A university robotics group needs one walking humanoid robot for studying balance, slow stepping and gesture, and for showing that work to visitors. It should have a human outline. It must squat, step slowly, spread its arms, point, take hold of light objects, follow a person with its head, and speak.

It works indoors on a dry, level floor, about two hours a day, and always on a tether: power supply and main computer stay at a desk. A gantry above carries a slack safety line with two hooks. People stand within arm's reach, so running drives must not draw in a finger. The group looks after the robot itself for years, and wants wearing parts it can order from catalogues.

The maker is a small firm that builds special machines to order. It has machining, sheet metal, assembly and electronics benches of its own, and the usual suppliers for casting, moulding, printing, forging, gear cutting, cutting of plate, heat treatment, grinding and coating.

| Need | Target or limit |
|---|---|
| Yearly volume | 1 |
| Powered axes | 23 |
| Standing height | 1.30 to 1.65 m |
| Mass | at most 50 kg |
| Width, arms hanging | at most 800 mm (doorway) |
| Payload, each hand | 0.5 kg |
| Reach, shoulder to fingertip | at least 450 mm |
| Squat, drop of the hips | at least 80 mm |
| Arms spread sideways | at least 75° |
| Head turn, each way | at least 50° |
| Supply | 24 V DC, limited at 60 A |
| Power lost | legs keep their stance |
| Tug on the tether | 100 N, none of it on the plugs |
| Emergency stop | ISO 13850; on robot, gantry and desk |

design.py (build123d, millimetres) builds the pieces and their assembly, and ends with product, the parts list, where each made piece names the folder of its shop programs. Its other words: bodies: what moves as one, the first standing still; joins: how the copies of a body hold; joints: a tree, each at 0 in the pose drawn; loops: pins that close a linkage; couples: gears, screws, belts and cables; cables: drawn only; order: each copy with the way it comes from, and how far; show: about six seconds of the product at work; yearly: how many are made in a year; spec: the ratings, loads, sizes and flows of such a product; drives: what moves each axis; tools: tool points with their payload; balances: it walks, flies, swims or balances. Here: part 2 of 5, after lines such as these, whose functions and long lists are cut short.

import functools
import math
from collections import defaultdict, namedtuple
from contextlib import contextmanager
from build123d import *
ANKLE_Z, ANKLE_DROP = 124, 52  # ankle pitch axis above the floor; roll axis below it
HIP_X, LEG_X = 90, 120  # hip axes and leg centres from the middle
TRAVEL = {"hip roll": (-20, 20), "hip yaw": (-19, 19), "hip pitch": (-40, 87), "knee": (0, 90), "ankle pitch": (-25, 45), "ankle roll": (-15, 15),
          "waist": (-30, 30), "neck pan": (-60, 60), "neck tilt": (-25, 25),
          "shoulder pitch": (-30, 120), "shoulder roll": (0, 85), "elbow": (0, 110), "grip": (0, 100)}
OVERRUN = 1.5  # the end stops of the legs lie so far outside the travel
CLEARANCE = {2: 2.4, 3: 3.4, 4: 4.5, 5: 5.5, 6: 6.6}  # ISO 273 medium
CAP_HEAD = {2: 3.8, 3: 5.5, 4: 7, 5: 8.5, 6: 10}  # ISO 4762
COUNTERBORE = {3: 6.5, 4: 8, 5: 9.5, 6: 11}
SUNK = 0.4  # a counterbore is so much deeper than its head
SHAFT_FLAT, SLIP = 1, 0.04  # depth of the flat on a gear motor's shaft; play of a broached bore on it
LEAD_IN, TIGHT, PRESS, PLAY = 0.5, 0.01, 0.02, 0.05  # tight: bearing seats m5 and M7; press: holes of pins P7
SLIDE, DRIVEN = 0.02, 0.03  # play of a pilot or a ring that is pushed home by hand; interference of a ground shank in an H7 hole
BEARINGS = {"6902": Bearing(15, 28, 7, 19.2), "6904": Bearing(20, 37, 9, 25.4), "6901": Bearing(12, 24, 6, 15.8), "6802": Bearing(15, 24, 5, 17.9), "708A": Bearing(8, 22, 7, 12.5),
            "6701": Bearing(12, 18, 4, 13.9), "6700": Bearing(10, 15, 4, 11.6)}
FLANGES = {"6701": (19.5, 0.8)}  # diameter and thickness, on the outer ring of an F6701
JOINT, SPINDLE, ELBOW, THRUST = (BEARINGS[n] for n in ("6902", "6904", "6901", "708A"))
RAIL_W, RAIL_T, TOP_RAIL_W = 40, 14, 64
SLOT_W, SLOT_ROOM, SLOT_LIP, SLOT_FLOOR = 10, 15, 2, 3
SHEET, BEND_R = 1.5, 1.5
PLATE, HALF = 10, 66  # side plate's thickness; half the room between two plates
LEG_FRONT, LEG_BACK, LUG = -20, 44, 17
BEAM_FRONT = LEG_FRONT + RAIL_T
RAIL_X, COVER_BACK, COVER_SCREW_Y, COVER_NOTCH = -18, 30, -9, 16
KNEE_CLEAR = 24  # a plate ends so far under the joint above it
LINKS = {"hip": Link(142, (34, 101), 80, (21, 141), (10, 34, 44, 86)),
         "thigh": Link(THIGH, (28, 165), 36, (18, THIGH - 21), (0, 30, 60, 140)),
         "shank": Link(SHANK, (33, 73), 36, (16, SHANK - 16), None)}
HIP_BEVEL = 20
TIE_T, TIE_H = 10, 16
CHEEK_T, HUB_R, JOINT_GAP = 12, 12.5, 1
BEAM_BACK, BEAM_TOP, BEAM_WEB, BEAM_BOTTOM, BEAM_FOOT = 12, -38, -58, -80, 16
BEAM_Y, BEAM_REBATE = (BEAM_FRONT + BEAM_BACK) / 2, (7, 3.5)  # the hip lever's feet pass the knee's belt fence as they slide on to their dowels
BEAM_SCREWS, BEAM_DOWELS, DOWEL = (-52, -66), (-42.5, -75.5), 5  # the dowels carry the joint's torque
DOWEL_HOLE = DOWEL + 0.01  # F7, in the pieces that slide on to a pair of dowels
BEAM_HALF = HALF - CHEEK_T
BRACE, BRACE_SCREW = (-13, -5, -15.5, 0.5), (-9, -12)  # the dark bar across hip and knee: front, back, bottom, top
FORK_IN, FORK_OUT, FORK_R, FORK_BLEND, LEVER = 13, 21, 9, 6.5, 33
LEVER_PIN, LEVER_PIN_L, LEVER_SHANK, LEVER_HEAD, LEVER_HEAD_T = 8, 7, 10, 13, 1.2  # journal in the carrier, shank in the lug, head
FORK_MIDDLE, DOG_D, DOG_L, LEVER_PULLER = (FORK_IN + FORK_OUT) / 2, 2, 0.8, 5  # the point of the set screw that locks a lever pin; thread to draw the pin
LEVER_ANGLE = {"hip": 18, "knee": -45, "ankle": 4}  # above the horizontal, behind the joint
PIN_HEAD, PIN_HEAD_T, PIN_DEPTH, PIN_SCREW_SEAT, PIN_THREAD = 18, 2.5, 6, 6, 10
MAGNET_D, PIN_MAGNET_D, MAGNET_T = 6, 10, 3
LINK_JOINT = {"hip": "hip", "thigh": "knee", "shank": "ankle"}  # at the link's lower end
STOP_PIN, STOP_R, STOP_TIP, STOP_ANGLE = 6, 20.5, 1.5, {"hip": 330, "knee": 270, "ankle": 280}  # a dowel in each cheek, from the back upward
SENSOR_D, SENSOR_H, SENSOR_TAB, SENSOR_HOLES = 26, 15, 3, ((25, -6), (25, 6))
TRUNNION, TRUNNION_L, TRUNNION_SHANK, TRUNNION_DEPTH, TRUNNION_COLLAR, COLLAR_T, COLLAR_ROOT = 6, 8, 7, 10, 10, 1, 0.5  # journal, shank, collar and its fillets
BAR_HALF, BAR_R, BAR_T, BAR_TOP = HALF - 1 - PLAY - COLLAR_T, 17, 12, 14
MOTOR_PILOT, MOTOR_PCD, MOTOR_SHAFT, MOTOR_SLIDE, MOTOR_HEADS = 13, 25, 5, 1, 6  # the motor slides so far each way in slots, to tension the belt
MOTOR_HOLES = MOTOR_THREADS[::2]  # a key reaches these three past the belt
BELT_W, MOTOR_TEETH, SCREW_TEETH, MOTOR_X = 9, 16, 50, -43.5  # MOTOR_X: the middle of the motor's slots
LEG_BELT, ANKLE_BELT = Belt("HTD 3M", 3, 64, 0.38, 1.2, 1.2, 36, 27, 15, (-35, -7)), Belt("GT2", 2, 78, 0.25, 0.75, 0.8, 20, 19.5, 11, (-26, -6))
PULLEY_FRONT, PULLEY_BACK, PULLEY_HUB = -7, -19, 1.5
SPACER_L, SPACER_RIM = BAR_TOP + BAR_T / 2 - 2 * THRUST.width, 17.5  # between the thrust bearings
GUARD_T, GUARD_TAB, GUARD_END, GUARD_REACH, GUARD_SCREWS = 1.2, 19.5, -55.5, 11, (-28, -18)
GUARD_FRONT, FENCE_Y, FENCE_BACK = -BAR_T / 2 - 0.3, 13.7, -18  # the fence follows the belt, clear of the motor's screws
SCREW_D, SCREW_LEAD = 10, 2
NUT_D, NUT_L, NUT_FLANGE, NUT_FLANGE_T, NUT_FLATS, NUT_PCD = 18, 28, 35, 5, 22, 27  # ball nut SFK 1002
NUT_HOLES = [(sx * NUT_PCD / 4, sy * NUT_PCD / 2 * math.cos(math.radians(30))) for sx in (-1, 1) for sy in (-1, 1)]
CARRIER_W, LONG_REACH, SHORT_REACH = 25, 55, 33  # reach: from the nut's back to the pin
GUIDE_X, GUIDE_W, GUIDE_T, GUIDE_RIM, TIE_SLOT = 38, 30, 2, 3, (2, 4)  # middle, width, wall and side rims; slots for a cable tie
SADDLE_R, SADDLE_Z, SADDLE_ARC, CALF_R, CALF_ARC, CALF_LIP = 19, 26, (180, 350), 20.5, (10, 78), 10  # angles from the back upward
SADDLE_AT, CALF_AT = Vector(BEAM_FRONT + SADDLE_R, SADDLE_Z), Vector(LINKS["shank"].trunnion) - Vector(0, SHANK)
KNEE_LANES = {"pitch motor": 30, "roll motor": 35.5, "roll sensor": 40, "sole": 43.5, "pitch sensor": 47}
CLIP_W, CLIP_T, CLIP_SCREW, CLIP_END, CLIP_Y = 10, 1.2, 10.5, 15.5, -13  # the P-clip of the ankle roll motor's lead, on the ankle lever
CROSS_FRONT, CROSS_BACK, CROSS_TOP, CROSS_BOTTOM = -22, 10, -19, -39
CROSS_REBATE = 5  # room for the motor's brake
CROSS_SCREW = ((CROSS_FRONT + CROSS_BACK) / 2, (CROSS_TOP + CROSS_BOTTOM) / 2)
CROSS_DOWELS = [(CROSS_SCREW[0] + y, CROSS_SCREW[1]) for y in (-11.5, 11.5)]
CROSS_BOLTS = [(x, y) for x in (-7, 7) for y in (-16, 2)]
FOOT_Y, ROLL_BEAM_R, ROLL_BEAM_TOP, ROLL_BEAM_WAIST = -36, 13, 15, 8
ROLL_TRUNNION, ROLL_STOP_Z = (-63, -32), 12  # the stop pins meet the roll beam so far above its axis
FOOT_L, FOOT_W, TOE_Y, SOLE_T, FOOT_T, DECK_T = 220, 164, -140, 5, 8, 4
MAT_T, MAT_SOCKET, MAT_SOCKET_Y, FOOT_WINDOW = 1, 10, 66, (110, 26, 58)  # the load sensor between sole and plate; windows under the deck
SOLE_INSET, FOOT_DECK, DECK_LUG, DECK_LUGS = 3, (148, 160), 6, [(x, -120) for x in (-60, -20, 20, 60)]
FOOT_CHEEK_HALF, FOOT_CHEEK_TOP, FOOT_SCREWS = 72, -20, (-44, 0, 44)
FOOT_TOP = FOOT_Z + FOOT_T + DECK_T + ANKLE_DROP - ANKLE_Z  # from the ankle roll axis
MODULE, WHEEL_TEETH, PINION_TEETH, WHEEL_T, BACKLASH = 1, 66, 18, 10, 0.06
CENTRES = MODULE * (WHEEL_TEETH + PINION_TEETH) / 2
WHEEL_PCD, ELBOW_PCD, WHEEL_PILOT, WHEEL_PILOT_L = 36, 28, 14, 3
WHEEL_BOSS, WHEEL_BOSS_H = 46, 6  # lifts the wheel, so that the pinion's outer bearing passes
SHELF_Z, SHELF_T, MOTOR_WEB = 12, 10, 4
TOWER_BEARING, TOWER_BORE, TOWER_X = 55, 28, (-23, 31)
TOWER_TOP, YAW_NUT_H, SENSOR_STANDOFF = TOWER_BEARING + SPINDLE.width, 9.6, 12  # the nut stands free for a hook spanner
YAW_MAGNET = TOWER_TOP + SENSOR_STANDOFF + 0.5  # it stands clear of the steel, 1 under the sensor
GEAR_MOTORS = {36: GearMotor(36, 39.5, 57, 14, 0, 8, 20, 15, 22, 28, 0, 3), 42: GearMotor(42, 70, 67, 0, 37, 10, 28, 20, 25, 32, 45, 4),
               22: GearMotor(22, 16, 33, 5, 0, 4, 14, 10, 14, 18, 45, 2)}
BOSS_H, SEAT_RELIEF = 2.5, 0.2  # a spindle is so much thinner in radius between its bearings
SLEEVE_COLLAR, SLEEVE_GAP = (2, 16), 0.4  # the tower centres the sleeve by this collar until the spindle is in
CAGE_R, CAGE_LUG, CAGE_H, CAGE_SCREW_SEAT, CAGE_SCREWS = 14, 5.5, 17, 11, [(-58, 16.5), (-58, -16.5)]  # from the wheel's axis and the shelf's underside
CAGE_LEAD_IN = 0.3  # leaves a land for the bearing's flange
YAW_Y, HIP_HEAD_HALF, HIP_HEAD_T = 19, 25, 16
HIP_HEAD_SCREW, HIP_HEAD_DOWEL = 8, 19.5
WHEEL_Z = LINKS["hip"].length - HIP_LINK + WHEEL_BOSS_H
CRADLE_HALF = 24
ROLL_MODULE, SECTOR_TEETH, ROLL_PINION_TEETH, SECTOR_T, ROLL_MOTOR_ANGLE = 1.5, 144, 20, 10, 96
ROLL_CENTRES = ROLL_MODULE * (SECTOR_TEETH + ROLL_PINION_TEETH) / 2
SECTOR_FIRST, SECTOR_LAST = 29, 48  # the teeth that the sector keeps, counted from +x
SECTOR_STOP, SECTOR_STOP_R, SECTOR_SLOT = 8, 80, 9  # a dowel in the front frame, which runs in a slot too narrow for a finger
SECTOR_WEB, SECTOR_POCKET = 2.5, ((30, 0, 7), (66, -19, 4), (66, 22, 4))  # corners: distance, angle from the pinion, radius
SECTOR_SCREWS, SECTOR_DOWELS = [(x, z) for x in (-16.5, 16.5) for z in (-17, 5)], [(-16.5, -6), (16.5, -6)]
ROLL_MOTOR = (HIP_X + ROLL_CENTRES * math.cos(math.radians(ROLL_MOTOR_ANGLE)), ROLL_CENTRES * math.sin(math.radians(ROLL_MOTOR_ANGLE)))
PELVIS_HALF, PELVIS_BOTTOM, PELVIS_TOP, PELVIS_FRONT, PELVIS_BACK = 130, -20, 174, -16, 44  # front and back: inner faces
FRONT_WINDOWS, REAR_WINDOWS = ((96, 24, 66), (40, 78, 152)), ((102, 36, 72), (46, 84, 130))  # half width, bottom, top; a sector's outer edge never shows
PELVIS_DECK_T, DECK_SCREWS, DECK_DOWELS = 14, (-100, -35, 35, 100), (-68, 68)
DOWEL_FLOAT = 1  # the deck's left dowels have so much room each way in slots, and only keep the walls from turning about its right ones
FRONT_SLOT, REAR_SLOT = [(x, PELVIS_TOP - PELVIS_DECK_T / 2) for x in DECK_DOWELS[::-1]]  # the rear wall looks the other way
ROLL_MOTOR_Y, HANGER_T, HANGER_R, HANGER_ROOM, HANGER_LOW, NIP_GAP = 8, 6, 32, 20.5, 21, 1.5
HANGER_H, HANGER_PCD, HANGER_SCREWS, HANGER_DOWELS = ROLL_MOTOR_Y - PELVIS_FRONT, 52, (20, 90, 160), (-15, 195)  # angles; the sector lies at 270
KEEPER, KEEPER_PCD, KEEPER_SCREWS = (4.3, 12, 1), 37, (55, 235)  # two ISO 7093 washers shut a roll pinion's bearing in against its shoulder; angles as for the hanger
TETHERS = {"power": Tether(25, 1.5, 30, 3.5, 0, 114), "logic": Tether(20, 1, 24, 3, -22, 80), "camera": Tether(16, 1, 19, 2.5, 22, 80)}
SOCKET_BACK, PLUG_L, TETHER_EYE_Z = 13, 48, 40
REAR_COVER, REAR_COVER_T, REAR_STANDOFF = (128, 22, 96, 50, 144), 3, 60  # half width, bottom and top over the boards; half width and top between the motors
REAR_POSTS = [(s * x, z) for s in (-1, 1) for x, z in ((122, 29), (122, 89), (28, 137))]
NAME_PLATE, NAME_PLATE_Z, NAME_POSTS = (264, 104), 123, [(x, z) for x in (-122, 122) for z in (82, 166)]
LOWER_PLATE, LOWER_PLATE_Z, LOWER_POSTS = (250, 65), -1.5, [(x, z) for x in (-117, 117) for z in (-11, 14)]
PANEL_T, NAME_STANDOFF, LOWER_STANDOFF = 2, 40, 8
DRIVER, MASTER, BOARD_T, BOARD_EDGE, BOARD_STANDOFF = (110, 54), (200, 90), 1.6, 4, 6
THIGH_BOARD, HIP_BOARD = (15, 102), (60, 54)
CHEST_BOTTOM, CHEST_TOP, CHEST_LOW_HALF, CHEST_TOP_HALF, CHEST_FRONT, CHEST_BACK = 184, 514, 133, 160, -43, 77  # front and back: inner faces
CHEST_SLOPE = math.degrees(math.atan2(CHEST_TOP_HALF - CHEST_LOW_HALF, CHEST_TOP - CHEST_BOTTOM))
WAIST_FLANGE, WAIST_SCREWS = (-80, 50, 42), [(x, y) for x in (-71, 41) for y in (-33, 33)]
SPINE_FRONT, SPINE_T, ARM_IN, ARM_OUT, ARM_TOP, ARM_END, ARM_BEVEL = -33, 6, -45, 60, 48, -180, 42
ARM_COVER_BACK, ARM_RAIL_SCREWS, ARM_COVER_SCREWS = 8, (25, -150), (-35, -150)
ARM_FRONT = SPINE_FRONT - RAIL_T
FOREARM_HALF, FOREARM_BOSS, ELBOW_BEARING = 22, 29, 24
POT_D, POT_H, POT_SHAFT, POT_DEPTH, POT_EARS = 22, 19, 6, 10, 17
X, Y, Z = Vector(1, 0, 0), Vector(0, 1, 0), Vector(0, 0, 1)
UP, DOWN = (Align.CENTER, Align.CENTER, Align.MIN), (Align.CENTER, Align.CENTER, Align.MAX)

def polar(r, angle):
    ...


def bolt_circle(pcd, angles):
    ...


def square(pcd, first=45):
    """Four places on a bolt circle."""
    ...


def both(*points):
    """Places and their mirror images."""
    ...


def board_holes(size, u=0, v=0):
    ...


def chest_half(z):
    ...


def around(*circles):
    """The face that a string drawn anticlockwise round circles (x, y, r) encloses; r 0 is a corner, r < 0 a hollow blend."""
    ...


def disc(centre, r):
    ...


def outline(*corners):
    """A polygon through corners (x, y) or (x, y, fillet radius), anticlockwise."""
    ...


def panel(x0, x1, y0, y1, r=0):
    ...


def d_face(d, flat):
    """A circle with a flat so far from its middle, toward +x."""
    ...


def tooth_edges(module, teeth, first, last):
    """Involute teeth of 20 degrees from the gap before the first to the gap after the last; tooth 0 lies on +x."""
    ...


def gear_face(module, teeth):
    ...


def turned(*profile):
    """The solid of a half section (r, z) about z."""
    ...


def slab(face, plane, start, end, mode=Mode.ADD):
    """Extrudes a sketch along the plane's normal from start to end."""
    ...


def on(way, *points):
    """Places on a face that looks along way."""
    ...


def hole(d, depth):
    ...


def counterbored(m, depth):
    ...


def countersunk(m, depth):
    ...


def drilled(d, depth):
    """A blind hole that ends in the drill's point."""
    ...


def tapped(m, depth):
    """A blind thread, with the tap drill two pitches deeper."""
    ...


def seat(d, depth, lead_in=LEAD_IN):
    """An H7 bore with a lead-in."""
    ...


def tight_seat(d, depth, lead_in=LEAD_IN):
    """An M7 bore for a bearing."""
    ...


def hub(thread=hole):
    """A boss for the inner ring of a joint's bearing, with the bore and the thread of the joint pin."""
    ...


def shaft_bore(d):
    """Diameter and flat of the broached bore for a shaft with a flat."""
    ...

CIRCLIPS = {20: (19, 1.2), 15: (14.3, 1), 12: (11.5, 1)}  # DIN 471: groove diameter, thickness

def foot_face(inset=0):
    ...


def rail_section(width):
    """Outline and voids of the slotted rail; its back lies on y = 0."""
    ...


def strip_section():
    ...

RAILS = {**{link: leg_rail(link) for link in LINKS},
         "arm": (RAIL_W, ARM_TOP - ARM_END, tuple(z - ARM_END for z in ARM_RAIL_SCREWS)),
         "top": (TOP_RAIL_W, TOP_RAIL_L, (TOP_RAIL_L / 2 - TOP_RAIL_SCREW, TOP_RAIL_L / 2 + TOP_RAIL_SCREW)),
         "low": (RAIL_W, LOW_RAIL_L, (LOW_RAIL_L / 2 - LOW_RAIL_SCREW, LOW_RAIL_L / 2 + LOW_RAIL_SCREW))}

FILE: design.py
def make_rail(name):
    width, length, screws = RAILS[name]
    outside, voids = rail_section(width)
    with BuildPart() as rail:
        with BuildSketch():
            Polygon(*outside, align=None)
            for void in voids:
                Polygon(*void, align=None, mode=Mode.SUBTRACT)
        extrude(amount=length, dir=Z)
        with on(Y, *[(0, SLOT_FLOOR, z) for z in screws]):
            hole(CLEARANCE[4], SLOT_FLOOR)
    return rail.part


def make_strip(name):
    """The black cover strip that closes a rail's slot over its screws."""
    with BuildPart() as strip:
        with BuildSketch():
            Polygon(*strip_section(), align=None)
        extrude(amount=RAILS[name][1], dir=Z)
    return strip.part


Cover = namedtuple("Cover", "width depth length low high bevel screw screws")  # low, high: where the side flange begins and ends; screws: behind the front, up
COVER_W = HALF + PLATE + SHEET - RAIL_X - RAIL_W / 2 - 0.5


def leg_cover(link):
    k, bevel = LINKS[link], HIP_BEVEL * (link == "hip")
    length = k.cover[1] - k.cover[0]
    return Cover(COVER_W, COVER_BACK - LEG_FRONT, length, COVER_NOTCH, length - (bevel or COVER_NOTCH), bevel, 4, [(COVER_SCREW_Y - LEG_FRONT, z) for z in cover_screws(link)])


def cover_screws(link):
    """Heights above the cover's lower end, alike from both ends, but the hip's upper one 6 lower."""
    k = LINKS[link]
    return COVER_NOTCH + 12, k.cover[1] - k.cover[0] - COVER_NOTCH - 12 - 6 * (link == "hip")


COVERS = {**{link: leg_cover(link) for link in LINKS},
          "arm": Cover(ARM_OUT + SHEET - ARM_IN - RAIL_W - 0.5, ARM_COVER_BACK - ARM_FRONT, ARM_TOP - ARM_END, 0, ARM_TOP - ARM_END - ARM_BEVEL, ARM_BEVEL, 3,
                       [(RAIL_T + SPINE_T / 2, z - ARM_END) for z in ARM_COVER_SCREWS])}


def cover_front(name):
    """The flat front of a cover up to its bend; x counts from the outer face of the flange."""
    c, bend = COVERS[name], -SHEET - BEND_R
    low = [(bend - SHEET, 0), (bend - SHEET, c.low)] if c.low else []
    high = [(bend - c.bevel, c.length)] if c.bevel else [(bend - SHEET, c.high), (bend - SHEET, c.length)]
    return [(-c.width, 0), *low, (bend, c.low), (bend, c.high), *high, (-c.width, c.length)]


def make_cover(name):
    """An angle of sheet over the front and the outer side of a limb."""
    c, bend = COVERS[name], SHEET + BEND_R
    with BuildPart() as cover:
        slab(outline(*cover_front(name)), Plane.XZ, -SHEET, 0)
        with BuildSketch(Plane.XY.offset(c.low)):
            add(outline((-bend - 1, 0), (0, 0, bend), (0, c.depth), (-SHEET, c.depth), (-SHEET, SHEET, BEND_R), (-bend - 1, SHEET)))
            add(panel(-bend - 1, -bend, 0, SHEET), mode=Mode.SUBTRACT)
        extrude(amount=c.high - c.low)
        with on(X, *[(0, y, z) for y, z in c.screws]):
            hole(CLEARANCE[c.screw], SHEET)
    return cover.part


# ---------------------------------------------------------------- legs


def lug(joint):
    """The lower end of a side plate, with the two shoulders between which the stop pin of the next link swings."""
    low, high = TRAVEL["knee" if joint == "knee" else f"{joint} pitch"]
    first, last = sorted(STOP_ANGLE[joint] + (1 if joint == "knee" else -1) * a for a in (low - OVERRUN, high + OVERRUN))
    r, eye = STOP_PIN / 2, (0, 0, LUG)
    front, back = (disc(polar(STOP_R + 1, a) + polar(r + STOP_TIP, a + turn), STOP_TIP) for a, turn in ((first, -90), (last, 90)))
    shoulders = front, disc(polar(LUG + r, first), -r), eye, disc(polar(LUG + r, last), -r), back
    return shoulders if joint == "ankle" else (eye, *shoulders)  # the ankle's front shoulder stands out past the eye


def stop_pin(joint):
    return tuple(polar(STOP_R, STOP_ANGLE[joint]))[:2]


def make_side_plate(link):
    """Side plate of a leg link, with the joint bearing in its +x face."""
    k = LINKS[link]
    if link == "hip":
        top = [(LEG_BACK - 3, k.length - 3, 3), (3 - LUG, k.length - 3, 3)]
    else:
        z = k.length - KNEE_CLEAR
        top = [(LEG_BACK - 6, z - 28, 6), (16, z - 6, 6), (4 - LUG, z - 4, 4)]
    with BuildPart() as plate:
        slab(around(*lug(LINK_JOINT[link]), (LUG + 7, 20, -6), (LEG_BACK - 6, 50, 6), *top), Plane.YZ, 0, PLATE)
        if k.window:
            slab(panel(*k.window, 7), Plane.YZ, 0, PLATE, Mode.SUBTRACT)
        with on(X, (PLATE, 0, 0)):
            tight_seat(JOINT.outside, JOINT.width)
            hole(JOINT.outside - 5, PLATE)
        with on(X, (PLATE, *k.trunnion)):
            hole(TRUNNION + 2, PLATE)
        with on(X, (PLATE, BEAM_FRONT + TIE_T / 2, k.tie)):
            counterbored(5, PLATE)
        if link == "hip":
            with on(X, *[(PLATE, YAW_Y + s * HIP_HEAD_SCREW, k.length - HIP_HEAD_T / 2) for s in (-1, 1)]):
                counterbored(6, PLATE)
            with on(X, *[(PLATE, YAW_Y + s * HIP_HEAD_DOWEL, k.length - HIP_HEAD_T / 2) for s in (-1, 1)]):
                hole(DOWEL_HOLE, PLATE)
        else:
            with on(X, *[(PLATE, BEAM_Y, k.length + z) for z in BEAM_SCREWS]):
                counterbored(6, PLATE)
            with on(X, *[(PLATE, BEAM_Y, k.length + z) for z in BEAM_DOWELS]):
                hole(DOWEL_HOLE, PLATE)
        with on(X, *[(PLATE, COVER_SCREW_Y, k.cover[0] + z) for z in cover_screws(link)]):
            hole(4, PLATE)
        with on(X, *[(PLATE, y, z) for z, y in SENSOR_HOLES + (tuple(board_holes(DRIVER, *THIGH_BOARD[::-1])) if link == "thigh" else ())]):
            hole(3, PLATE)
    return plate.part


def make_tie():
    with BuildPart() as tie:
        Box(2 * HALF, TIE_T, TIE_H)
        for s in (-1, 1):
            with on(X * s, (s * HALF, 0, 0)):
                tapped(5, 13)
        with on(-Y, *both((RAIL_X, -TIE_T / 2, 0), (GUIDE_X, -TIE_T / 2, 0))):
            hole(4, TIE_T)
    return tie.part


def arc_band(centre, inner, outer, start, end):
    """The face between two radii and two angles."""
    arcs = [[centre + polar(r, a) for a in (start, (start + end) / 2, end)] for r in (inner, outer)]
    return Face(Wire([*(Edge.make_three_point_arc(*arc) for arc in arcs), *(Edge.make_line(arcs[0][k], arcs[1][k]) for k in (0, 2))]))


def trough(centre, r, arc, tied_at):
    """A curved bed for leads side by side, with a rim along each edge and two slots for the cable tie that holds them."""
    half, t, way = GUIDE_W / 2, GUIDE_T, polar(1, tied_at)
    slab(arc_band(centre, r - t, r, *arc), Plane.YZ, -half, half)
    for s in (-1, 1):
        slab(arc_band(centre, r, r + GUIDE_RIM, *arc), Plane.YZ, *sorted((s * half, s * (half - t))))
        with Locations(Plane((s * (half - t - TIE_SLOT[0] / 2), *tuple(centre + way * r)[:2]), x_dir=X, z_dir=(0, way.X, way.Y))):
            Box(*TIE_SLOT, 3 * t, mode=Mode.SUBTRACT)


def make_knee_saddle():
    """Hangs under the thigh's tie. The leads wind on to it as the knee bends, and so keep their radius"""
    back, tie, t = BEAM_FRONT + TIE_T, LINKS["thigh"].tie, GUIDE_T
    under = tie - TIE_H / 2
    with BuildPart() as saddle:
        trough(SADDLE_AT, SADDLE_R, SADDLE_ARC, SADDLE_ARC[0] + 15)
        slab(outline((BEAM_FRONT, SADDLE_Z), (back + t, SADDLE_Z), (back + t, under + TIE_H), (back, under + TIE_H), (back, under), (BEAM_FRONT, under)), Plane.YZ, -GUIDE_W / 2, GUIDE_W / 2)
        with on(Y, (0, back + t, tie)):
            hole(CLEARANCE[4], t)
    return saddle.part


def make_calf_guide():
    """Lies on the knee lever, and carries the leads over the ankle's drive"""
    t, front, back, top, low = GUIDE_T, BEAM_FRONT + GUIDE_T, BEAM_BACK + GUIDE_T, BEAM_TOP + GUIDE_T, BEAM_TOP - CALF_LIP
    ramp = [tuple(CALF_AT + polar(r, CALF_ARC[1]))[:2] for r in (CALF_R - t, CALF_R)]
    with BuildPart() as guide:
        trough(CALF_AT, CALF_R, CALF_ARC, sum(CALF_ARC) / 2)
        slab(outline((front, BEAM_TOP), (BEAM_BACK, BEAM_TOP), (BEAM_BACK, low), (back, low), (back, BEAM_TOP - t, t), *ramp, (back, top), (front, top)), Plane.YZ, -GUIDE_W / 2, GUIDE_W / 2)
        with on(Z, (0, BEAM_Y, top)):
            hole(CLEARANCE[4], t)
    return guide.part


def make_hub_cheek():
    """Carries the joint pin and the stop pin of hip or knee on the lever beam; its +x face lies on the side plate."""
    with BuildPart() as cheek:
        slab(around((0, 0, HUB_R), (*BRACE_SCREW, 6), (BEAM_FRONT - 8, -28, -8), (BEAM_FRONT + 2, BEAM_BOTTOM + 2, 2), (BEAM_BACK - 2, BEAM_BOTTOM + 2, 2),
                    (BEAM_BACK + 7, -26, -7), (*stop_pin("hip"), STOP_PIN)), Plane.YZ, 0, CHEEK_T)
        slab(panel(-30, 30, -KNEE_CLEAR - 0.5, 20), Plane.YZ, CHEEK_T - JOINT_GAP, CHEEK_T, Mode.SUBTRACT)
        with on(X, (CHEEK_T - JOINT_GAP, 0, 0)):
            hub()
        with on(X, *[(CHEEK_T, *stop_pin(joint)) for joint in ("hip", "knee")]):
            hole(STOP_PIN - PRESS, CHEEK_T)
        with on(X, (CHEEK_T - JOINT_GAP, *BRACE_SCREW)):
            countersunk(4, CHEEK_T)
        with on(X, *[(CHEEK_T, BEAM_Y, z) for z in BEAM_SCREWS]):
            hole(CLEARANCE[6], CHEEK_T)
        with on(X, *[(CHEEK_T, BEAM_Y, z) for z in BEAM_DOWELS]):
            hole(DOWEL_HOLE, CHEEK_T)
    return cheek.part


def make_brace():
    with BuildPart() as brace:
        slab(panel(*BRACE), Plane.YZ, -BEAM_HALF, BEAM_HALF)
        for s in (-1, 1):
            with on(X * s, (s * BEAM_HALF, *BRACE_SCREW)):
                tapped(4, 10.5)
    return brace.part


def lever_pin(joint):
    return tuple(polar(LEVER, LEVER_ANGLE[joint]))[:2]


def fork(face, plane):
    """The two lugs that hold a nut carrier."""
    slab(face, plane, -FORK_OUT, -FORK_IN)
    slab(face, plane, FORK_IN, FORK_OUT)


def pin_holes(centre, along, way):
    """The seats of a fork's two lever pins, and the threads of their set screws."""
    for s in (-1, 1):
        with on(along * s, Vector(centre) + along * s * FORK_OUT):
            seat(LEVER_SHANK, FORK_OUT - FORK_IN)
        with on(way, Vector(centre) + along * s * FORK_MIDDLE + way * FORK_R):
            hole(3, FORK_R)


def lever_pin_profile():
    """z counts from the lug's outer face."""
    journal, shank, head, groove = (LEVER_PIN - SLIP) / 2, (LEVER_SHANK + DRIVEN) / 2, LEVER_HEAD / 2, LEVER_SHANK / 2 - DOG_L
    step, middle, half = FORK_IN - FORK_OUT, FORK_MIDDLE - FORK_OUT, DOG_D / 2 + 0.1
    end = step - LEVER_PIN_L
    return ((0, end), (journal - LEAD_IN, end), (journal, end + LEAD_IN), (journal, step), (shank - LEAD_IN, step), (shank, step + LEAD_IN), (shank, middle - half),
            (groove, middle - half), (groove, middle + half), (shank, middle + half), (shank, 0), (head, 0), (head, LEVER_HEAD_T), (0, LEVER_HEAD_T))


def make_lever_pin():
    """Hardened. Its head stops it clear of the ball screw, and a set screw in its groove keeps it in the lug"""
    with BuildPart() as pin:
        add(turned(*lever_pin_profile()))
        with Locations((0, 0, LEVER_HEAD_T)):
            tapped(4, LEVER_PULLER)
    return pin.part


def make_lever_beam(joint):
    """Top member of thigh or shank, with the lever on which the screw above it pushes."""
    y, z = lever_pin(joint)
    root = {"hip": -50, "knee": -45}[joint]
    with BuildPart() as beam:
        slab(panel(BEAM_FRONT, BEAM_BACK, BEAM_BOTTOM, BEAM_TOP), Plane.YZ, -BEAM_HALF, BEAM_HALF)
        slab(panel(BEAM_FOOT - BEAM_HALF, BEAM_HALF - BEAM_FOOT, BEAM_BOTTOM - 10, BEAM_WEB, 7), Plane.XZ, -BEAM_BACK, -BEAM_FRONT, Mode.SUBTRACT)
        fork(around((BEAM_FRONT, BEAM_TOP, 0), (BEAM_FRONT, BEAM_WEB, 0), (BEAM_BACK, BEAM_WEB, 0), (BEAM_BACK + FORK_BLEND, root, -FORK_BLEND), (y, z, FORK_R)), Plane.YZ)
        pin_holes((0, y, z), X, Y)
        for s in (-1, 1):
            with on(X * s, *[(s * BEAM_HALF, BEAM_Y, h) for h in BEAM_SCREWS]):
                tapped(6, 11.5)
            with on(X * s, *[(s * BEAM_HALF, BEAM_Y, h) for h in BEAM_DOWELS]):
                drilled(DOWEL - PRESS, 10)
        with on(-Y, *[(s * RAIL_X, BEAM_FRONT, (BEAM_TOP + BEAM_WEB) / 2) for s in (-1, 1)]):
            tapped(4, 9)
        if joint == "knee":
            with on(Z, *both((GUIDE_X, BEAM_Y, BEAM_TOP))):
                tapped(4, 7.5)
        else:
            half = BEAM_HALF - BEAM_FOOT + BEAM_REBATE[0]
            slab(panel(-half, half, BEAM_BOTTOM - 10, BEAM_WEB, 7), Plane.XZ, -BEAM_BACK, BEAM_REBATE[1] - BEAM_BACK, Mode.SUBTRACT)
    return beam.part


def make_ankle_beam():
    y, z = lever_pin("ankle")
    with BuildPart() as beam:
        slab(panel(CROSS_FRONT, CROSS_BACK, CROSS_BOTTOM, CROSS_TOP), Plane.YZ, -BEAM_HALF, BEAM_HALF)
        for s in (-1, 1):
            slab(panel(*sorted((s * (FORK_OUT + 1), s * HALF)), CROSS_BACK - CROSS_REBATE, CROSS_BACK + LUG, FORK_BLEND), Plane.XY, CROSS_TOP - CROSS_REBATE, CROSS_TOP, Mode.SUBTRACT)
        fork(around((CROSS_FRONT, CROSS_TOP, 0), (CROSS_FRONT, CROSS_BOTTOM, 0), (CROSS_BACK, CROSS_BOTTOM, 0), (CROSS_BACK + FORK_BLEND, CROSS_BOTTOM + 9, -FORK_BLEND),
                    (y, z, FORK_R), (-8, CROSS_TOP + FORK_BLEND, -FORK_BLEND)), Plane.YZ)
        pin_holes((0, y, z), X, Y)
        for s in (-1, 1):
            with on(X * s, (s * BEAM_HALF, *CROSS_SCREW)):
                tapped(6, 13)
            with on(X * s, *[(s * BEAM_HALF, *p) for p in CROSS_DOWELS]):
                drilled(DOWEL - PRESS, 10)
        with on(Z, *[(*p, CROSS_TOP) for p in CROSS_BOLTS]):
            counterbored(5, CROSS_TOP - CROSS_BOTTOM)
        with on(Z, *both((KNEE_LANES["roll motor"] - CLIP_SCREW, CLIP_Y, CROSS_TOP))):
            tapped(4, 9)
    return beam.part


def make_ankle_cheek():
    t = CHEEK_T - JOINT_GAP
    with BuildPart() as cheek:
        slab(around((0, 0, HUB_R), (CROSS_FRONT + 4, CROSS_TOP - 4, 4), (CROSS_FRONT + 2, CROSS_BOTTOM + 2, 2), (CROSS_BACK - 2, CROSS_BOTTOM + 2, 2), (CROSS_BACK + 13, -12, -13)), Plane.YZ, 0, t)
        with on(X, (t, 0, 0)):
            hub()
        with on(X, (t, *stop_pin("ankle"))):
            hole(STOP_PIN - PRESS, t)
        with on(X, (t, *CROSS_SCREW)):
            counterbored(6, t)
        with on(X, *[(t, *p) for p in CROSS_DOWELS]):
            hole(DOWEL_HOLE, t)
    return cheek.part

def make_roll_beam():
    """Lower arm of the ankle cross, along y; the origin lies on the roll axis, midway between the foot cheeks."""
    half, notch = HALF - JOINT_GAP, CROSS_BOTTOM + ANKLE_DROP
    with BuildPart() as beam:
        slab(panel(-ROLL_BEAM_R, ROLL_BEAM_R, -ROLL_BEAM_R, ROLL_BEAM_TOP), Plane.XZ, -half, half)
        fork(around((-ROLL_BEAM_R, -ROLL_BEAM_R, 0), (0, -LEVER, FORK_R), (ROLL_BEAM_R, -ROLL_BEAM_R, 0)), Plane.XZ)
        slab(panel(CROSS_FRONT - FOOT_Y - PLAY, CROSS_BACK - FOOT_Y + PLAY, notch, ROLL_BEAM_TOP), Plane.YZ, -ROLL_BEAM_R, ROLL_BEAM_R, Mode.SUBTRACT)
        slab(panel(-FORK_IN, FORK_IN, -ROLL_BEAM_R, -ROLL_BEAM_WAIST), Plane.YZ, -ROLL_BEAM_R, ROLL_BEAM_R, Mode.SUBTRACT)
        pin_holes((0, 0, -LEVER), Y, -Z)
        for s in (-1, 1):
            with on(Y * s, (0, s * half, 0)):
                hub(tapped)
        with on(Z, *[(x, y - FOOT_Y, notch) for x, y in CROSS_BOLTS]):
            tapped(5, 12)
    return beam.part


ROLL_STOP = Vector(ROLL_BEAM_R + STOP_PIN / 2, ROLL_STOP_Z).rotate(Axis.Z, -TRAVEL["ankle roll"][1] - OVERRUN)  # x, z from the roll axis


def make_foot_cheek():
    """Front or rear wall of the foot, with the roll bearing in its -y face."""
    w, top = FOOT_CHEEK_HALF, FOOT_CHEEK_TOP
    with BuildPart() as cheek:
        slab(around((-w, FOOT_TOP, 0), (w, FOOT_TOP, 0), (w - 3, top - 3, 3), (34, top + 7, -7), (22, LUG - 5, 5), (-22, LUG - 5, 5), (-34, top + 7, -7), (3 - w, top - 3, 3)), Plane.XZ, 0, PLATE)
        with on(-Y, (0, -PLATE, 0)):
            tight_seat(JOINT.outside, JOINT.width)
            hole(JOINT.outside - 5, PLATE)
        with on(-Y, *[(s * ROLL_TRUNNION[0], -PLATE, ROLL_TRUNNION[1]) for s in (-1, 1)]):
            hole(TRUNNION + 2, PLATE)
        with on(-Y, *[(s * ROLL_STOP.X, -PLATE, ROLL_STOP.Y) for s in (-1, 1)]):
            hole(STOP_PIN - PRESS, PLATE)
        with on(-Y, *[(x, -PLATE, -z) for z, x in SENSOR_HOLES]):
            hole(3, PLATE)
        with on(-Z, *[(x, -PLATE / 2, FOOT_TOP) for x in FOOT_SCREWS]):
            tapped(5, 10)
    return cheek.part


FOOT_HOLES = [(x, FOOT_Y + s * (HALF + PLATE / 2)) for x in FOOT_SCREWS for s in (-1, 1)]


def make_foot_plate():
    width, near, far = FOOT_WINDOW
    with BuildPart() as plate:
        with BuildSketch():
            add(foot_face())
            with Locations(*[(0, FOOT_Y + s * (near + far) / 2) for s in (-1, 1)]):
                RectangleRounded(width, far - near, 6, mode=Mode.SUBTRACT)
            with Locations((0, MAT_SOCKET_Y)):
                Circle(MAT_SOCKET / 2 + 0.5, mode=Mode.SUBTRACT)
        extrude(amount=FOOT_T)
        with on(-Z, *FOOT_HOLES):
            countersunk(5, FOOT_T)
        with on(Z, *[(*p, FOOT_T) for p in DECK_LUGS]):
            hole(4, FOOT_T)
    return plate.part


def make_foot_deck():
    with BuildPart() as deck:
        with BuildSketch():
            with Locations((0, FOOT_Y)):
                RectangleRounded(*FOOT_DECK, 3)
                RectangleRounded(FOOT_DECK[0] - 24, 44, 6, mode=Mode.SUBTRACT)  # room for the pulley
            with Locations(*FOOT_HOLES):
                Circle(CLEARANCE[5] / 2, mode=Mode.SUBTRACT)
            with Locations(*DECK_LUGS):
                Circle(DECK_LUG)
                Rectangle(2 * DECK_LUG, DECK_LUG, align=(Align.CENTER, Align.MIN))
                Circle(CLEARANCE[4] / 2, mode=Mode.SUBTRACT)
        extrude(amount=DECK_T)
    return deck.part


def make_sole():
    with BuildPart() as sole:
        slab(foot_face(SOLE_INSET), Plane.XY, 0, SOLE_T)
    return sole.part


def pin_profile():
    """Tight in the bearing, and a sliding fit in the hub."""
    r, spigot, step, end = (JOINT.bore + TIGHT) / 2, (JOINT.bore - PRESS) / 2, LEAD_IN - JOINT.width, LEAD_IN - JOINT.width - PIN_DEPTH
    return ((0, end), (spigot - 0.4, end), (spigot, end + 1), (spigot, step), (r, step), (r, 0), (PIN_HEAD / 2, 0), (PIN_HEAD / 2, PIN_HEAD_T - 0.4),
            (PIN_HEAD / 2 - 0.4, PIN_HEAD_T), (0, PIN_HEAD_T))


def make_joint_pin():
    """A screw through it clamps the bearing's inner ring between its head and the hub. It is not magnetic: the sensor's magnet lies in its head."""
    with BuildPart() as pin:
        add(turned(*pin_profile()))
        with Locations((0, 0, PIN_HEAD_T)):
            hole(PIN_MAGNET_D + 0.1, MAGNET_T - 1)
            hole(CAP_HEAD[5] + 0.5, PIN_HEAD_T + PIN_SCREW_SEAT)
            hole(CLEARANCE[5], PIN_HEAD_T + JOINT.width + PIN_DEPTH)
    return pin.part


def trunnion_profile():
    """z counts from the end of the drive bar."""
    shank, collar, journal, end = (TRUNNION_SHANK + DRIVEN) / 2, TRUNNION_COLLAR / 2, TRUNNION / 2, COLLAR_T + TRUNNION_L
    return ((0, -TRUNNION_DEPTH), (shank - 0.3, -TRUNNION_DEPTH), (shank, LEAD_IN - TRUNNION_DEPTH), (shank, 0), (collar, 0), (collar, COLLAR_T), (journal, COLLAR_T),
            (journal, end - LEAD_IN), (journal - LEAD_IN, end), (0, end))


def make_trunnion_pin():
    """Hardened. Its collar is shut in between the drive bar and the bush's flange, so it can walk neither way"""
    with BuildPart() as pin:
        add(turned(*trunnion_profile()))
        fillet([e for e in pin.edges().filter_by(GeomType.CIRCLE).filter_by_position(Axis.Z, 0, COLLAR_T) if e.radius < TRUNNION_COLLAR / 2 - COLLAR_ROOT], COLLAR_ROOT)
    return pin.part


def spacer_profile():
    bore, r, rim = (THRUST.bore + PLAY) / 2, THRUST.ring / 2 - 0.25, SPACER_RIM / 2
    return (bore, 0), (r, 0), (r, SPACER_L / 3), (rim, SPACER_L / 3), (rim, 2 * SPACER_L / 3), (r, 2 * SPACER_L / 3), (r, SPACER_L), (bore, SPACER_L)


def make_bearing_spacer():
    """Takes the lock nut's force past the balls. It is ground to match the drive bar's shoulder for a light preload; its rim centres it until the screw is in"""
    with BuildPart() as spacer:
        add(turned(*spacer_profile()))
    return spacer.part


def make_drive_bar():
    """Carries a motor and the thrust bearings of a ball screw, and swings on a trunnion pin at each end."""
    with BuildPart() as bar:
        slab(outline((-BAR_HALF, -BAR_R, 8), (BAR_R, -BAR_R, 20), (BAR_HALF, -8, 2), (BAR_HALF, 8, 2), (BAR_R, BAR_R, 20), (-BAR_HALF, BAR_R, 8)), Plane.XY, -BAR_T / 2, BAR_T / 2)
        Cylinder(BAR_R - 1, BAR_TOP, align=UP)
        with on(Z, (0, 0, BAR_TOP)):
            tight_seat(THRUST.outside, THRUST.width)
            hole(THRUST.outside - 4, BAR_TOP + BAR_T / 2)
        with on(-Z, (0, 0, -BAR_T / 2)):
            tight_seat(THRUST.outside, THRUST.width)
        for width, places, depth in ((MOTOR_PILOT, [(0, 0)], BAR_T), (CLEARANCE[3], MOTOR_HOLES, BAR_T), (MOTOR_HEADS, MOTOR_HOLES, 3 + SUNK)):
            with BuildSketch(Plane.XY.offset(-BAR_T / 2)):
                with Locations(*[(MOTOR_X + x, y) for x, y in places]):
                    SlotCenterToCenter(2 * MOTOR_SLIDE, width)
            extrude(amount=depth, mode=Mode.SUBTRACT)
        for s in (-1, 1):
            with on(X * s, (s * BAR_HALF, 0, 0)):
                seat(TRUNNION_SHANK, TRUNNION_DEPTH)
                drilled(TRUNNION_SHANK, TRUNNION_DEPTH + LEAD_IN)
            with on(Y * s, *[(x, s * BAR_R, 0) for x in GUARD_SCREWS]):
                tapped(3, 6.5)
    return bar.part


def guard_tab(side):
    """The lug that is screwed to an edge of the drive bar."""
    slab(panel(GUARD_SCREWS[0] - 5, GUARD_SCREWS[1] + 5, GUARD_FRONT, 5), Plane.XZ, *sorted((-side * BAR_R, -side * GUARD_TAB)))
    with on(Y * side, *[(x, side * GUARD_TAB, 0) for x in GUARD_SCREWS]):
        countersunk(3, GUARD_TAB - BAR_R)


def guard_lid(face, side):
    """Closes what stands out beside the drive bar."""
    with BuildSketch(Plane.XY.offset(GUARD_FRONT)) as lid:
        add(face)
        add(panel(-HALF, HALF, *sorted((side * BAR_R, side * HALF))), mode=Mode.INTERSECT)
    extrude(lid.sketch, amount=GUARD_T, dir=Z)


def make_belt_guard(belt):
    """Slides over belt and pulleys from the open side of the limb"""
    t, r, back = GUARD_T, belt.guard, PULLEY_BACK - 1
    outside, inside = (outline((GUARD_END + inset, inset - r, 12 - inset), (r - inset, inset - r, r - 4 - inset), (r - inset, GUARD_REACH), (GUARD_END + inset, GUARD_REACH)) for inset in (0, t))
    with BuildPart() as guard:
        slab(outside, Plane.XY, back - t, GUARD_FRONT)
        slab(inside, Plane.XY, back, GUARD_FRONT, Mode.SUBTRACT)
        slab(panel(-r, r, 0, belt.reach), Plane.XY, back - t, back)
        slab(outline((-8.5, -8.5, 8), (8.5, -8.5, 8), (8.5, r), (-8.5, r)), Plane.XY, back - t, back, Mode.SUBTRACT)  # for the lock nut
        guard_lid(outside, -1)
        guard_tab(-1)
    return guard.part


def make_belt_fence(belt):
    """Closes the guard's open side, and stays on when the belt is changed"""
    t, r, low, (far, near), corner = GUARD_T, belt.guard, FENCE_Y, belt.bends, belt.guard - 14
    start, end = GUARD_SCREWS[0] - 5, GUARD_SCREWS[1] + 5
    outside = (r, low), (r, r, corner), (near, r, 6), (far, low + t), (GUARD_END, low + t), (GUARD_END, low)
    with BuildPart() as fence:
        slab(outline(*outside, (far + 0.2, low), (near + 0.2, r - t, 6 - t), (r - t, r - t, corner - t), (r - t, low)), Plane.XY, FENCE_BACK, GUARD_FRONT)
        if belt == ANKLE_BELT:
            slab(outline((start, low + t / 2), (far, low + t / 2), (end, BAR_R), (end, r), (start, r)), Plane.XY, PULLEY_FRONT - 3, GUARD_FRONT)
        guard_lid(outline(*outside), 1)
        guard_tab(1)
    return fence.part


def make_carrier(reach):
    """Holds the ball nut and swings on two pins in the lever's fork; the origin lies on the pins."""
    back, half = NUT_FLANGE_T - reach, NUT_FLANGE / 2 - 0.5
    with BuildPart() as carrier:
        slab(around((-half, back, 0), (half, back, 0), (half - 2, back + 11, 2), (NUT_D / 2 + 8, back + 21, -5.5), (0, 0, FORK_R + 1.5 * (reach == SHORT_REACH)),
                    (-NUT_D / 2 - 8, back + 21, -5.5), (2 - half, back + 11, 2)), Plane.YZ, -CARRIER_W / 2, CARRIER_W / 2)
        with on(-Z, (0, 0, back)):
            seat(NUT_D, NUT_L - NUT_FLANGE_T + 0.5)
            hole(SCREW_D + 1, reach + 2 * FORK_R)
        with on(-Z, *[(x, y, back) for x, y in NUT_HOLES]):
            tapped(4, 8.5)
        with on(X, (CARRIER_W / 2, 0, 0)):
            hole(LEVER_PIN, CARRIER_W)
    return carrier.part


# ---------------------------------------------------------------- hips, pelvis and waist


def wheel_seat(x, t):
    """The boss on which a yaw spindle's wheel is screwed, on a block whose top lies on z = 0."""
    with Locations((x, 0)):
        Cylinder(WHEEL_BOSS / 2, WHEEL_BOSS_H, align=UP)
    with Locations((x, 0, WHEEL_BOSS_H)):
        seat(WHEEL_PILOT, t + WHEEL_BOSS_H)
    with on(-Z, *[(x + u, v, -t) for u, v in square(WHEEL_PCD)]):
        counterbored(5, t + WHEEL_BOSS_H)


def make_hip_head():
    """Top member of the hip link; y counts from the yaw axis, z from the foot of its boss."""
    yaw_x = HIP_X - LEG_X
    with BuildPart() as head:
        Box(2 * HALF, 2 * HIP_HEAD_HALF, HIP_HEAD_T, align=DOWN)
        slab(panel(12, 46, -15, 15, 7), Plane.XY, -HIP_HEAD_T, 0, Mode.SUBTRACT)
        wheel_seat(yaw_x, HIP_HEAD_T)
        for s in (-1, 1):
            with on(X * s, *[(s * HALF, y, -HIP_HEAD_T / 2) for y in (-HIP_HEAD_SCREW, HIP_HEAD_SCREW)]):
                tapped(6, 14)
            with on(X * s, *[(s * HALF, y, -HIP_HEAD_T / 2) for y in (-HIP_HEAD_DOWEL, HIP_HEAD_DOWEL)]):
                drilled(DOWEL - PRESS, 10)
            with on(Y * s, (RAIL_X, s * HIP_HEAD_HALF, -HIP_HEAD_T / 2)):
                tapped(4, 6.2)
    return head.part


def wheel_profile():
    """The start of a geared spindle's half section: pilot and wheel."""
    pilot, tip = (WHEEL_PILOT - PLAY) / 2, MODULE * (WHEEL_TEETH + 2) / 2
    return (0, -WHEEL_PILOT_L), (pilot - LEAD_IN, -WHEEL_PILOT_L), (pilot, LEAD_IN - WHEEL_PILOT_L), (pilot, 0), (tip, 0), (tip, WHEEL_T)


def spindle_seats(bearing, fit, far):
    """The half section of a geared spindle up to its far bearing, which slides; fit: of the bearing at the wheel. The shank between them is relieved."""
    r, shoulder, near = bearing.bore / 2, bearing.ring / 2 - 0.4, SHELF_Z + bearing.width
    return (*wheel_profile(), (shoulder, WHEEL_T), (shoulder, SHELF_Z), (r + fit / 2, SHELF_Z), (r + fit / 2, near - LEAD_IN), (r - SEAT_RELIEF, near + LEAD_IN),
            (r - SEAT_RELIEF, far - 2 * LEAD_IN), (r - SLIDE / 2, far))


def yaw_spindle_profile():
    r, nut, end = (SPINDLE.bore - SLIDE) / 2, TOWER_TOP, YAW_MAGNET - 1.5
    return (*spindle_seats(SPINDLE, -SLIDE, TOWER_BEARING), (r, nut - 1), (9.2, nut - 1), (9.2, nut + 1), (r, nut + 1), (r, end - 0.8), (9.2, end),
            (5, end), (5, YAW_MAGNET + LEAD_IN), (0, YAW_MAGNET + LEAD_IN))


def elbow_spindle_profile():
    r, clip, (groove, t), end = (ELBOW.bore - SLIDE) / 2, SHELF_Z + ELBOW_BEARING, CIRCLIPS[ELBOW.bore], SHELF_Z + FOREARM_BOSS - 1
    return (*spindle_seats(ELBOW, TIGHT, clip - ELBOW.width), (r, clip), (groove / 2, clip), (groove / 2, clip + t + 0.1), (r, clip + t + 0.1), (r, end - 0.5), (r - 0.5, end), (0, end))


def make_geared_spindle(profile, pcd, bore, socket, depth):
    """A spindle whose flange is the 66-tooth wheel; its end takes a magnet or a potentiometer's shaft."""
    with BuildPart() as spindle:
        add(turned(*profile))
        Cylinder(MODULE * WHEEL_TEETH, WHEEL_T, align=UP, mode=Mode.SUBTRACT)
        slab(gear_face(MODULE, WHEEL_TEETH), Plane.XY, 0, WHEEL_T)
        with on(Z, *[(x, y, WHEEL_T) for x, y in square(pcd)]):
            hole(5, WHEEL_T)
        with Locations((0, 0, profile[-1][1])):
            bore(socket, depth)
    return spindle.part


def make_yaw_spindle():
    return make_geared_spindle(yaw_spindle_profile(), WHEEL_PCD, hole, MAGNET_D + 0.1, LEAD_IN)


def sleeve_profile():
    bore, r, rim, length = (SPINDLE.bore + 0.5) / 2, SPINDLE.ring / 2 - 0.2, TOWER_BORE / 2 - SLEEVE_GAP, TOWER_BEARING - SHELF_Z - SPINDLE.width
    low, high = SLEEVE_COLLAR
    return (bore, 0), (r, 0), (r, low), (rim, low), (rim, high), (r, high), (r, length), (bore, length)


def make_spindle_sleeve():
    """Takes the lock nut's force from one inner ring of a yaw spindle to the other. It is faced to match the tower's shoulders for a light preload"""
    with BuildPart() as sleeve:
        add(turned(*sleeve_profile()))
    return sleeve.part


def make_elbow_spindle():
    return make_geared_spindle(elbow_spindle_profile(), ELBOW_PCD, drilled, POT_SHAFT + PLAY, POT_DEPTH)


Pinion = namedtuple("Pinion", "module teeth start end journal bearing")  # from the gearbox's face
PINIONS = {36: Pinion(MODULE, PINION_TEETH, 5.5, 15, MOTOR_WEB + CAGE_H - BEARINGS["6701"].width, "6701"),
           42: Pinion(ROLL_MODULE, ROLL_PINION_TEETH, 11, 23, ROLL_MOTOR_Y - PELVIS_FRONT + PLATE - JOINT.width, "6902")}


def journal_profile(size):
    """The collar and the journal behind a pinion's teeth."""
    p = PINIONS[size]
    b = BEARINGS[p.bearing]
    r, collar, end = (b.bore + TIGHT) / 2, b.ring / 2 - 0.2, p.journal + b.width
    return (0, p.end), (collar, p.end), (collar, p.journal), (r, p.journal), (r, end - 0.4), (r - 0.4, end), (0, end)


def make_pinion(size):
    """It slides on the gear motor's shaft, whose flat drives it. Its journal runs in a bearing of its own, which takes most of the tooth load."""
    p, r, journal = PINIONS[size], GEAR_MOTORS[size].shaft / 2, journal_profile(size)
    with BuildPart() as pinion:
        slab(gear_face(p.module, p.teeth), Plane.XY, p.start, p.end)
        add(turned(*journal))
        slab(d_face(*shaft_bore(2 * r)), Plane.XY, p.start, journal[-1][1], Mode.SUBTRACT)
        add(turned((0, p.start), (r + 0.3, p.start), (0, p.start + r + 0.3)), mode=Mode.SUBTRACT)  # lead-in
    return pinion.part


def make_pinion_cage():
    """Lies under the shelf and closes the nip between pinion and wheel. The flange of the pinion's outer bearing lies on its floor, so neither can drop out"""
    b, (_, flange_t) = BEARINGS[PINIONS[36].bearing], FLANGES[PINIONS[36].bearing]
    floor = b.width - flange_t
    with BuildPart() as cage:
        slab(around((-CENTRES, 0, CAGE_R), *[(*p, CAGE_LUG) for p in CAGE_SCREWS]), Plane.XY, -CAGE_H, 0)
        with BuildSketch():
            Circle(MODULE * (WHEEL_TEETH + 2) / 2 + 1.5)
            with Locations((-CENTRES, 0)):
                Circle(MODULE * (PINION_TEETH + 2) / 2 + 1)
        extrude(amount=floor - CAGE_H, mode=Mode.SUBTRACT)
        with on(Z, (-CENTRES, 0, floor - CAGE_H)):
            tight_seat(b.outside, floor, CAGE_LEAD_IN)
        with on(-Z, *[(*p, -CAGE_H) for p in CAGE_SCREWS]):
            hole(CLEARANCE[4], CAGE_H)
            hole(COUNTERBORE[4], CAGE_H - CAGE_SCREW_SEAT)
    return cage.part


SPUR_MOTOR_SCREWS = [(x - CENTRES, y) for x, y in square(GEAR_MOTORS[36].pcd, GEAR_MOTORS[36].first)[1:]]  # the three that a key reaches past the wheel


def motor_seat(z):
    """The pocket of a 36 mm gear motor, and the threads for its pinion's cage, in a shelf whose underside lies at z."""
    g = GEAR_MOTORS[36]
    with on(Z, (-CENTRES, 0, z + SHELF_T)):
        hole(g.d + 0.4, SHELF_T - MOTOR_WEB)
        hole(g.boss + 0.1, SHELF_T - MOTOR_WEB + BOSS_H + 0.1)
        hole(2 * g.shaft, SHELF_T)
    with on(-Z, *[(*p, z) for p in SPUR_MOTOR_SCREWS]):
        countersunk(g.screw, MOTOR_WEB)
    with on(Z, *[(*p, z + SHELF_T) for p in CAGE_SCREWS]):
        hole(4, SHELF_T)


def tower(half):
    """The bearing tower of a yaw spindle, with the seats of motor and sensor."""
    slab(panel(*TOWER_X, -half, half, 3), Plane.XY, SHELF_Z, TOWER_TOP)
    with on(Z, (0, 0, TOWER_TOP)):
        tight_seat(SPINDLE.outside, SPINDLE.width)
        hole(TOWER_BORE, TOWER_TOP)
    with on(-Z, (0, 0, SHELF_Z)):
        tight_seat(SPINDLE.outside, SPINDLE.width)
    with on(Z, *[(x, y, TOWER_TOP) for x, y in SENSOR_HOLES]):
        tapped(3, 7.5)
    motor_seat(SHELF_Z)


def make_cradle():
    """Rolls in the pelvis and carries the hip's yaw spindle and motor"""
    with BuildPart() as cradle:
        slab(panel(-CENTRES - 22, TOWER_X[1], -CRADLE_HALF, CRADLE_HALF, 3), Plane.XY, SHELF_Z, SHELF_Z + SHELF_T)
        tower(CRADLE_HALF)
        with on(Y, (0, CRADLE_HALF, -WHEEL_Z)):
            hub()
        with on(-Y, (0, -CRADLE_HALF, -WHEEL_Z)):
            drilled(CLEARANCE[6], 2)  # for the tip of the front pin's screw
        with on(-Y, *[(x, -CRADLE_HALF, z - WHEEL_Z) for x, z in SECTOR_SCREWS]):
            tapped(5, 9)
        with on(-Y, *[(x, -CRADLE_HALF, z - WHEEL_Z) for x, z in SECTOR_DOWELS]):
            drilled(DOWEL - PRESS, 8)
    return cradle.part


def make_sector(blank=False):
    """Toothed sector of the hip roll drive; it carries the cradle's front pin, and the ends of its slot are the axis's stops"""
    root, tip = (ROLL_MODULE * (SECTOR_TEETH / 2 + k) for k in (-1.25, 1))
    a, b = (k * 360 / SECTOR_TEETH for k in (SECTOR_FIRST - 0.5, SECTOR_LAST + 0.5))
    spokes = Wire.make_polygon([polar(root, b), (-46, 66), (TOWER_X[0], 12), (TOWER_X[0], -24), (24, -24), (24, 12), (35, 76), polar(root, a)], close=False)
    swing = TRAVEL["hip roll"][1] + OVERRUN - math.degrees((SECTOR_SLOT - SECTOR_STOP) / 2 / SECTOR_STOP_R)
    slot = Edge.make_three_point_arc(*(polar(SECTOR_STOP_R, ROLL_MOTOR_ANGLE + s * swing) for s in (-1, 0, 1)))
    if blank:
        rim = [Edge.make_three_point_arc(*(polar(tip, t) for t in (a, (a + b) / 2, b))), *(Edge.make_line(polar(root, t), polar(tip, t)) for t in (a, b))]
    else:
        rim = tooth_edges(ROLL_MODULE, SECTOR_TEETH, SECTOR_FIRST, SECTOR_LAST)
    with BuildPart() as sector:
        slab(Face(Wire([*spokes.edges(), *rim])), Plane.XY, 0, SECTOR_T)
        with BuildSketch():
            SlotArc(slot, SECTOR_SLOT)
        extrude(amount=SECTOR_T, dir=Z, mode=Mode.SUBTRACT)
        slab(around(*[disc(polar(q, ROLL_MOTOR_ANGLE + angle), r) for q, angle, r in SECTOR_POCKET]), Plane.XY, 0, SECTOR_T - SECTOR_WEB, Mode.SUBTRACT)
        with on(Z, (0, 0, SECTOR_T)):
            hub()
        with on(Z, *[(*p, SECTOR_T) for p in SECTOR_SCREWS]):
            counterbored(5, SECTOR_T)
        with on(Z, *[(*p, SECTOR_T) for p in SECTOR_DOWELS]):
            hole(DOWEL_HOLE, SECTOR_T)
    return sector.part


def make_waist_housing():
    with BuildPart() as housing:
        slab(panel(*WAIST_FLANGE[:2], -WAIST_FLANGE[2], WAIST_FLANGE[2], 8), Plane.XY, SHELF_Z, SHELF_Z + SHELF_T)
        tower(CRADLE_HALF)
        with on(Z, *[(*p, SHELF_Z + SHELF_T) for p in WAIST_SCREWS]):
            hole(CLEARANCE[5], SHELF_T)
    return housing.part


SECTOR_STOP_AT = Vector(HIP_X, 0) + polar(SECTOR_STOP_R, ROLL_MOTOR_ANGLE)


def pelvis_plate(windows, bearings, slot):
    """A wall of the pelvis, with bearings in its +z face, the screws of the deck, and a hole and a slot for its dowels; y is up."""
    slab(panel(-PELVIS_HALF, PELVIS_HALF, PELVIS_BOTTOM, PELVIS_TOP, 3), Plane.XY, 0, PLATE)
    for half, low, high in windows:
        slab(panel(-half, half, low, high, 8), Plane.XY, 0, PLATE, Mode.SUBTRACT)
    with on(Z, *[(*p, PLATE) for p in both(*bearings)]):
        tight_seat(JOINT.outside, JOINT.width)
        hole(JOINT.outside - 5, PLATE)
    with on(Z, *[(x, PELVIS_TOP - PELVIS_DECK_T / 2, PLATE) for x in DECK_SCREWS]):
        counterbored(5, PLATE)
    u, v = slot
    with on(Z, (-u, v, PLATE)):
        hole(DOWEL, PLATE)
    slab(around(*[(u + s * DOWEL_FLOAT, v, (DOWEL + SLIDE) / 2) for s in (-1, 1)]), Plane.XY, 0, PLATE, Mode.SUBTRACT)


def hanger_holes(angles, pcd=HANGER_PCD):
    """Where screws or dowels lie round the roll pinions in the front wall."""
    return both(*[(ROLL_MOTOR[0] + x, ROLL_MOTOR[1] + z, PLATE) for x, z in bolt_circle(pcd, [a + ROLL_MOTOR_ANGLE - 90 for a in angles])])


def make_pelvis_frame():
    """Front wall. The bearings of sector and pinion and the dowels of the motor's hanger lie in it, so it alone lines them up."""
    with BuildPart() as frame:
        pelvis_plate(FRONT_WINDOWS, [(HIP_X, 0), ROLL_MOTOR], FRONT_SLOT)
        with on(Z, *both((SECTOR_STOP_AT.X, SECTOR_STOP_AT.Y, PLATE))):
            hole(SECTOR_STOP - PRESS, PLATE)
        with on(Z, *hanger_holes(HANGER_SCREWS)):
            counterbored(5, PLATE)
        with on(Z, *hanger_holes(HANGER_DOWELS)):
            hole(DOWEL_HOLE, PLATE)
        with on(Z, *[(*p, PLATE) for p in NAME_POSTS + LOWER_POSTS], *hanger_holes(KEEPER_SCREWS, KEEPER_PCD)):
            hole(4, PLATE)
    return frame.part


def make_rear_frame():
    """Rear wall of the pelvis"""
    with BuildPart() as frame:
        pelvis_plate(REAR_WINDOWS, [(HIP_X, 0)], REAR_SLOT)
        with on(Z, *both((*ROLL_MOTOR, PLATE))):
            hole(GEAR_MOTORS[42].d + 4, PLATE)
        with on(Z, *[(*p, PLATE) for p in REAR_POSTS]):
            hole(4, PLATE)
        with on(Z, *[(*p, PLATE) for p in both(*board_holes(DRIVER, *HIP_BOARD), *[(HIP_X - u, v) for u, v in SENSOR_HOLES])]):
            hole(3, PLATE)
    return frame.part


def make_pelvis_cover():
    """Guards the hip boards, and carries the tether's sockets and the eye for its cable grip"""
    wide, bottom, step, narrow, top = REAR_COVER
    side = [(wide, bottom, 5), (wide, step, 5), (narrow, step, 5), (narrow, top, 8)]
    with BuildPart() as cover:
        with BuildSketch():
            add(outline(*side, *[(-x, z, r) for x, z, r in side[::-1]]))
            with Locations(*REAR_POSTS):
                Circle(CLEARANCE[4] / 2, mode=Mode.SUBTRACT)
            for t in TETHERS.values():
                with Locations((t.x, t.z)):
                    Circle(t.d / 2 + 0.1, mode=Mode.SUBTRACT)
            with Locations((0, TETHER_EYE_Z)):
                Circle(8.4 / 2, mode=Mode.SUBTRACT)
            with Locations(*both((HIP_BOARD[0] + 16, HIP_BOARD[1] + 4))):
                with GridLocations(1, 11, 1, 4):
                    SlotOverall(56, 5, mode=Mode.SUBTRACT)  # vents
        extrude(amount=REAR_COVER_T)
    return cover.part


def make_pelvis_deck():
    """Top of the pelvis; the origin lies on the waist axis, at the foot of its boss."""
    half = (PELVIS_BACK - PELVIS_FRONT) / 2
    with BuildPart() as deck:
        Box(2 * PELVIS_HALF, 2 * half, PELVIS_DECK_T, align=DOWN)
        for s in (-1, 1):
            slab(panel(*sorted((s * 44, s * 92)), 2, 16, 6.5), Plane.XY, -PELVIS_DECK_T, 0, Mode.SUBTRACT)
            with on(Y * s, *[(x, s * half, -PELVIS_DECK_T / 2) for x in DECK_SCREWS]):
                tapped(5, 13)
            with on(Y * s, *[(x, s * half, -PELVIS_DECK_T / 2) for x in DECK_DOWELS]):
                drilled(DOWEL - PRESS, 10)
        wheel_seat(0, PELVIS_DECK_T)
    return deck.part


def make_motor_hanger():
    """Carries a hip roll motor on z = 0 and stands on the front frame. Its wall goes round the pinion down to the sector's teeth, and closes their nip"""
    g, r, room, corner = GEAR_MOTORS[42], HANGER_R, HANGER_ROOM, 12
    with BuildPart() as hanger:
        slab(around((0, 0, r), (corner - r, corner - HANGER_LOW, corner), (r - corner, corner - HANGER_LOW, corner)), Plane.XY, 0, HANGER_H)
        with BuildSketch(Plane.XY.offset(HANGER_T)):
            add(around((0, 0, room), (-room, -r, 0), (room, -r, 0)))
            with Locations((0, -ROLL_CENTRES)):
                Circle(ROLL_MODULE * (SECTOR_TEETH / 2 + 1) + NIP_GAP)
        extrude(amount=HANGER_H, mode=Mode.SUBTRACT)
        with on(-Z, (0, 0, 0)):
            seat(g.boss, HANGER_T)
        with on(-Z, *square(g.pcd, g.first)):
            hole(CLEARANCE[g.screw], HANGER_T)
        with on(Z, *[(*p, HANGER_H) for p in bolt_circle(HANGER_PCD, HANGER_SCREWS)]):
            tapped(5, 13)
        with on(Z, *[(*p, HANGER_H) for p in bolt_circle(HANGER_PCD, HANGER_DOWELS)]):
            drilled(DOWEL - PRESS, 10)
    return hanger.part

def make_front_plate(size, z, posts):
    with BuildPart() as plate:
        with BuildSketch():
            with Locations((0, z)):
                RectangleRounded(*size, 2)
            with Locations(*posts):
                Circle(CLEARANCE[4] / 2, mode=Mode.SUBTRACT)
        extrude(amount=PANEL_T)
    return plate.part


def make_board(size):
    with BuildPart() as board:
        with BuildSketch():
            Rectangle(*size)
            with Locations(*board_holes(size)):
                Circle(1.6, mode=Mode.SUBTRACT)
        extrude(amount=BOARD_T)
    return board.part


# ---------------------------------------------------------------- chest


def trapezoid(low, high, inset, r):
    return outline((inset - chest_half(low), low, r), (chest_half(low) - inset, low, r), (chest_half(high) - inset, high, r), (inset - chest_half(high), high, r))


def side_screw(s, along):
    """A place on the chest's sloping side."""
    return Vector(s * CHEST_LOW_HALF, CHEST_BOTTOM) + polar(along, 90 - s * CHEST_SLOPE)
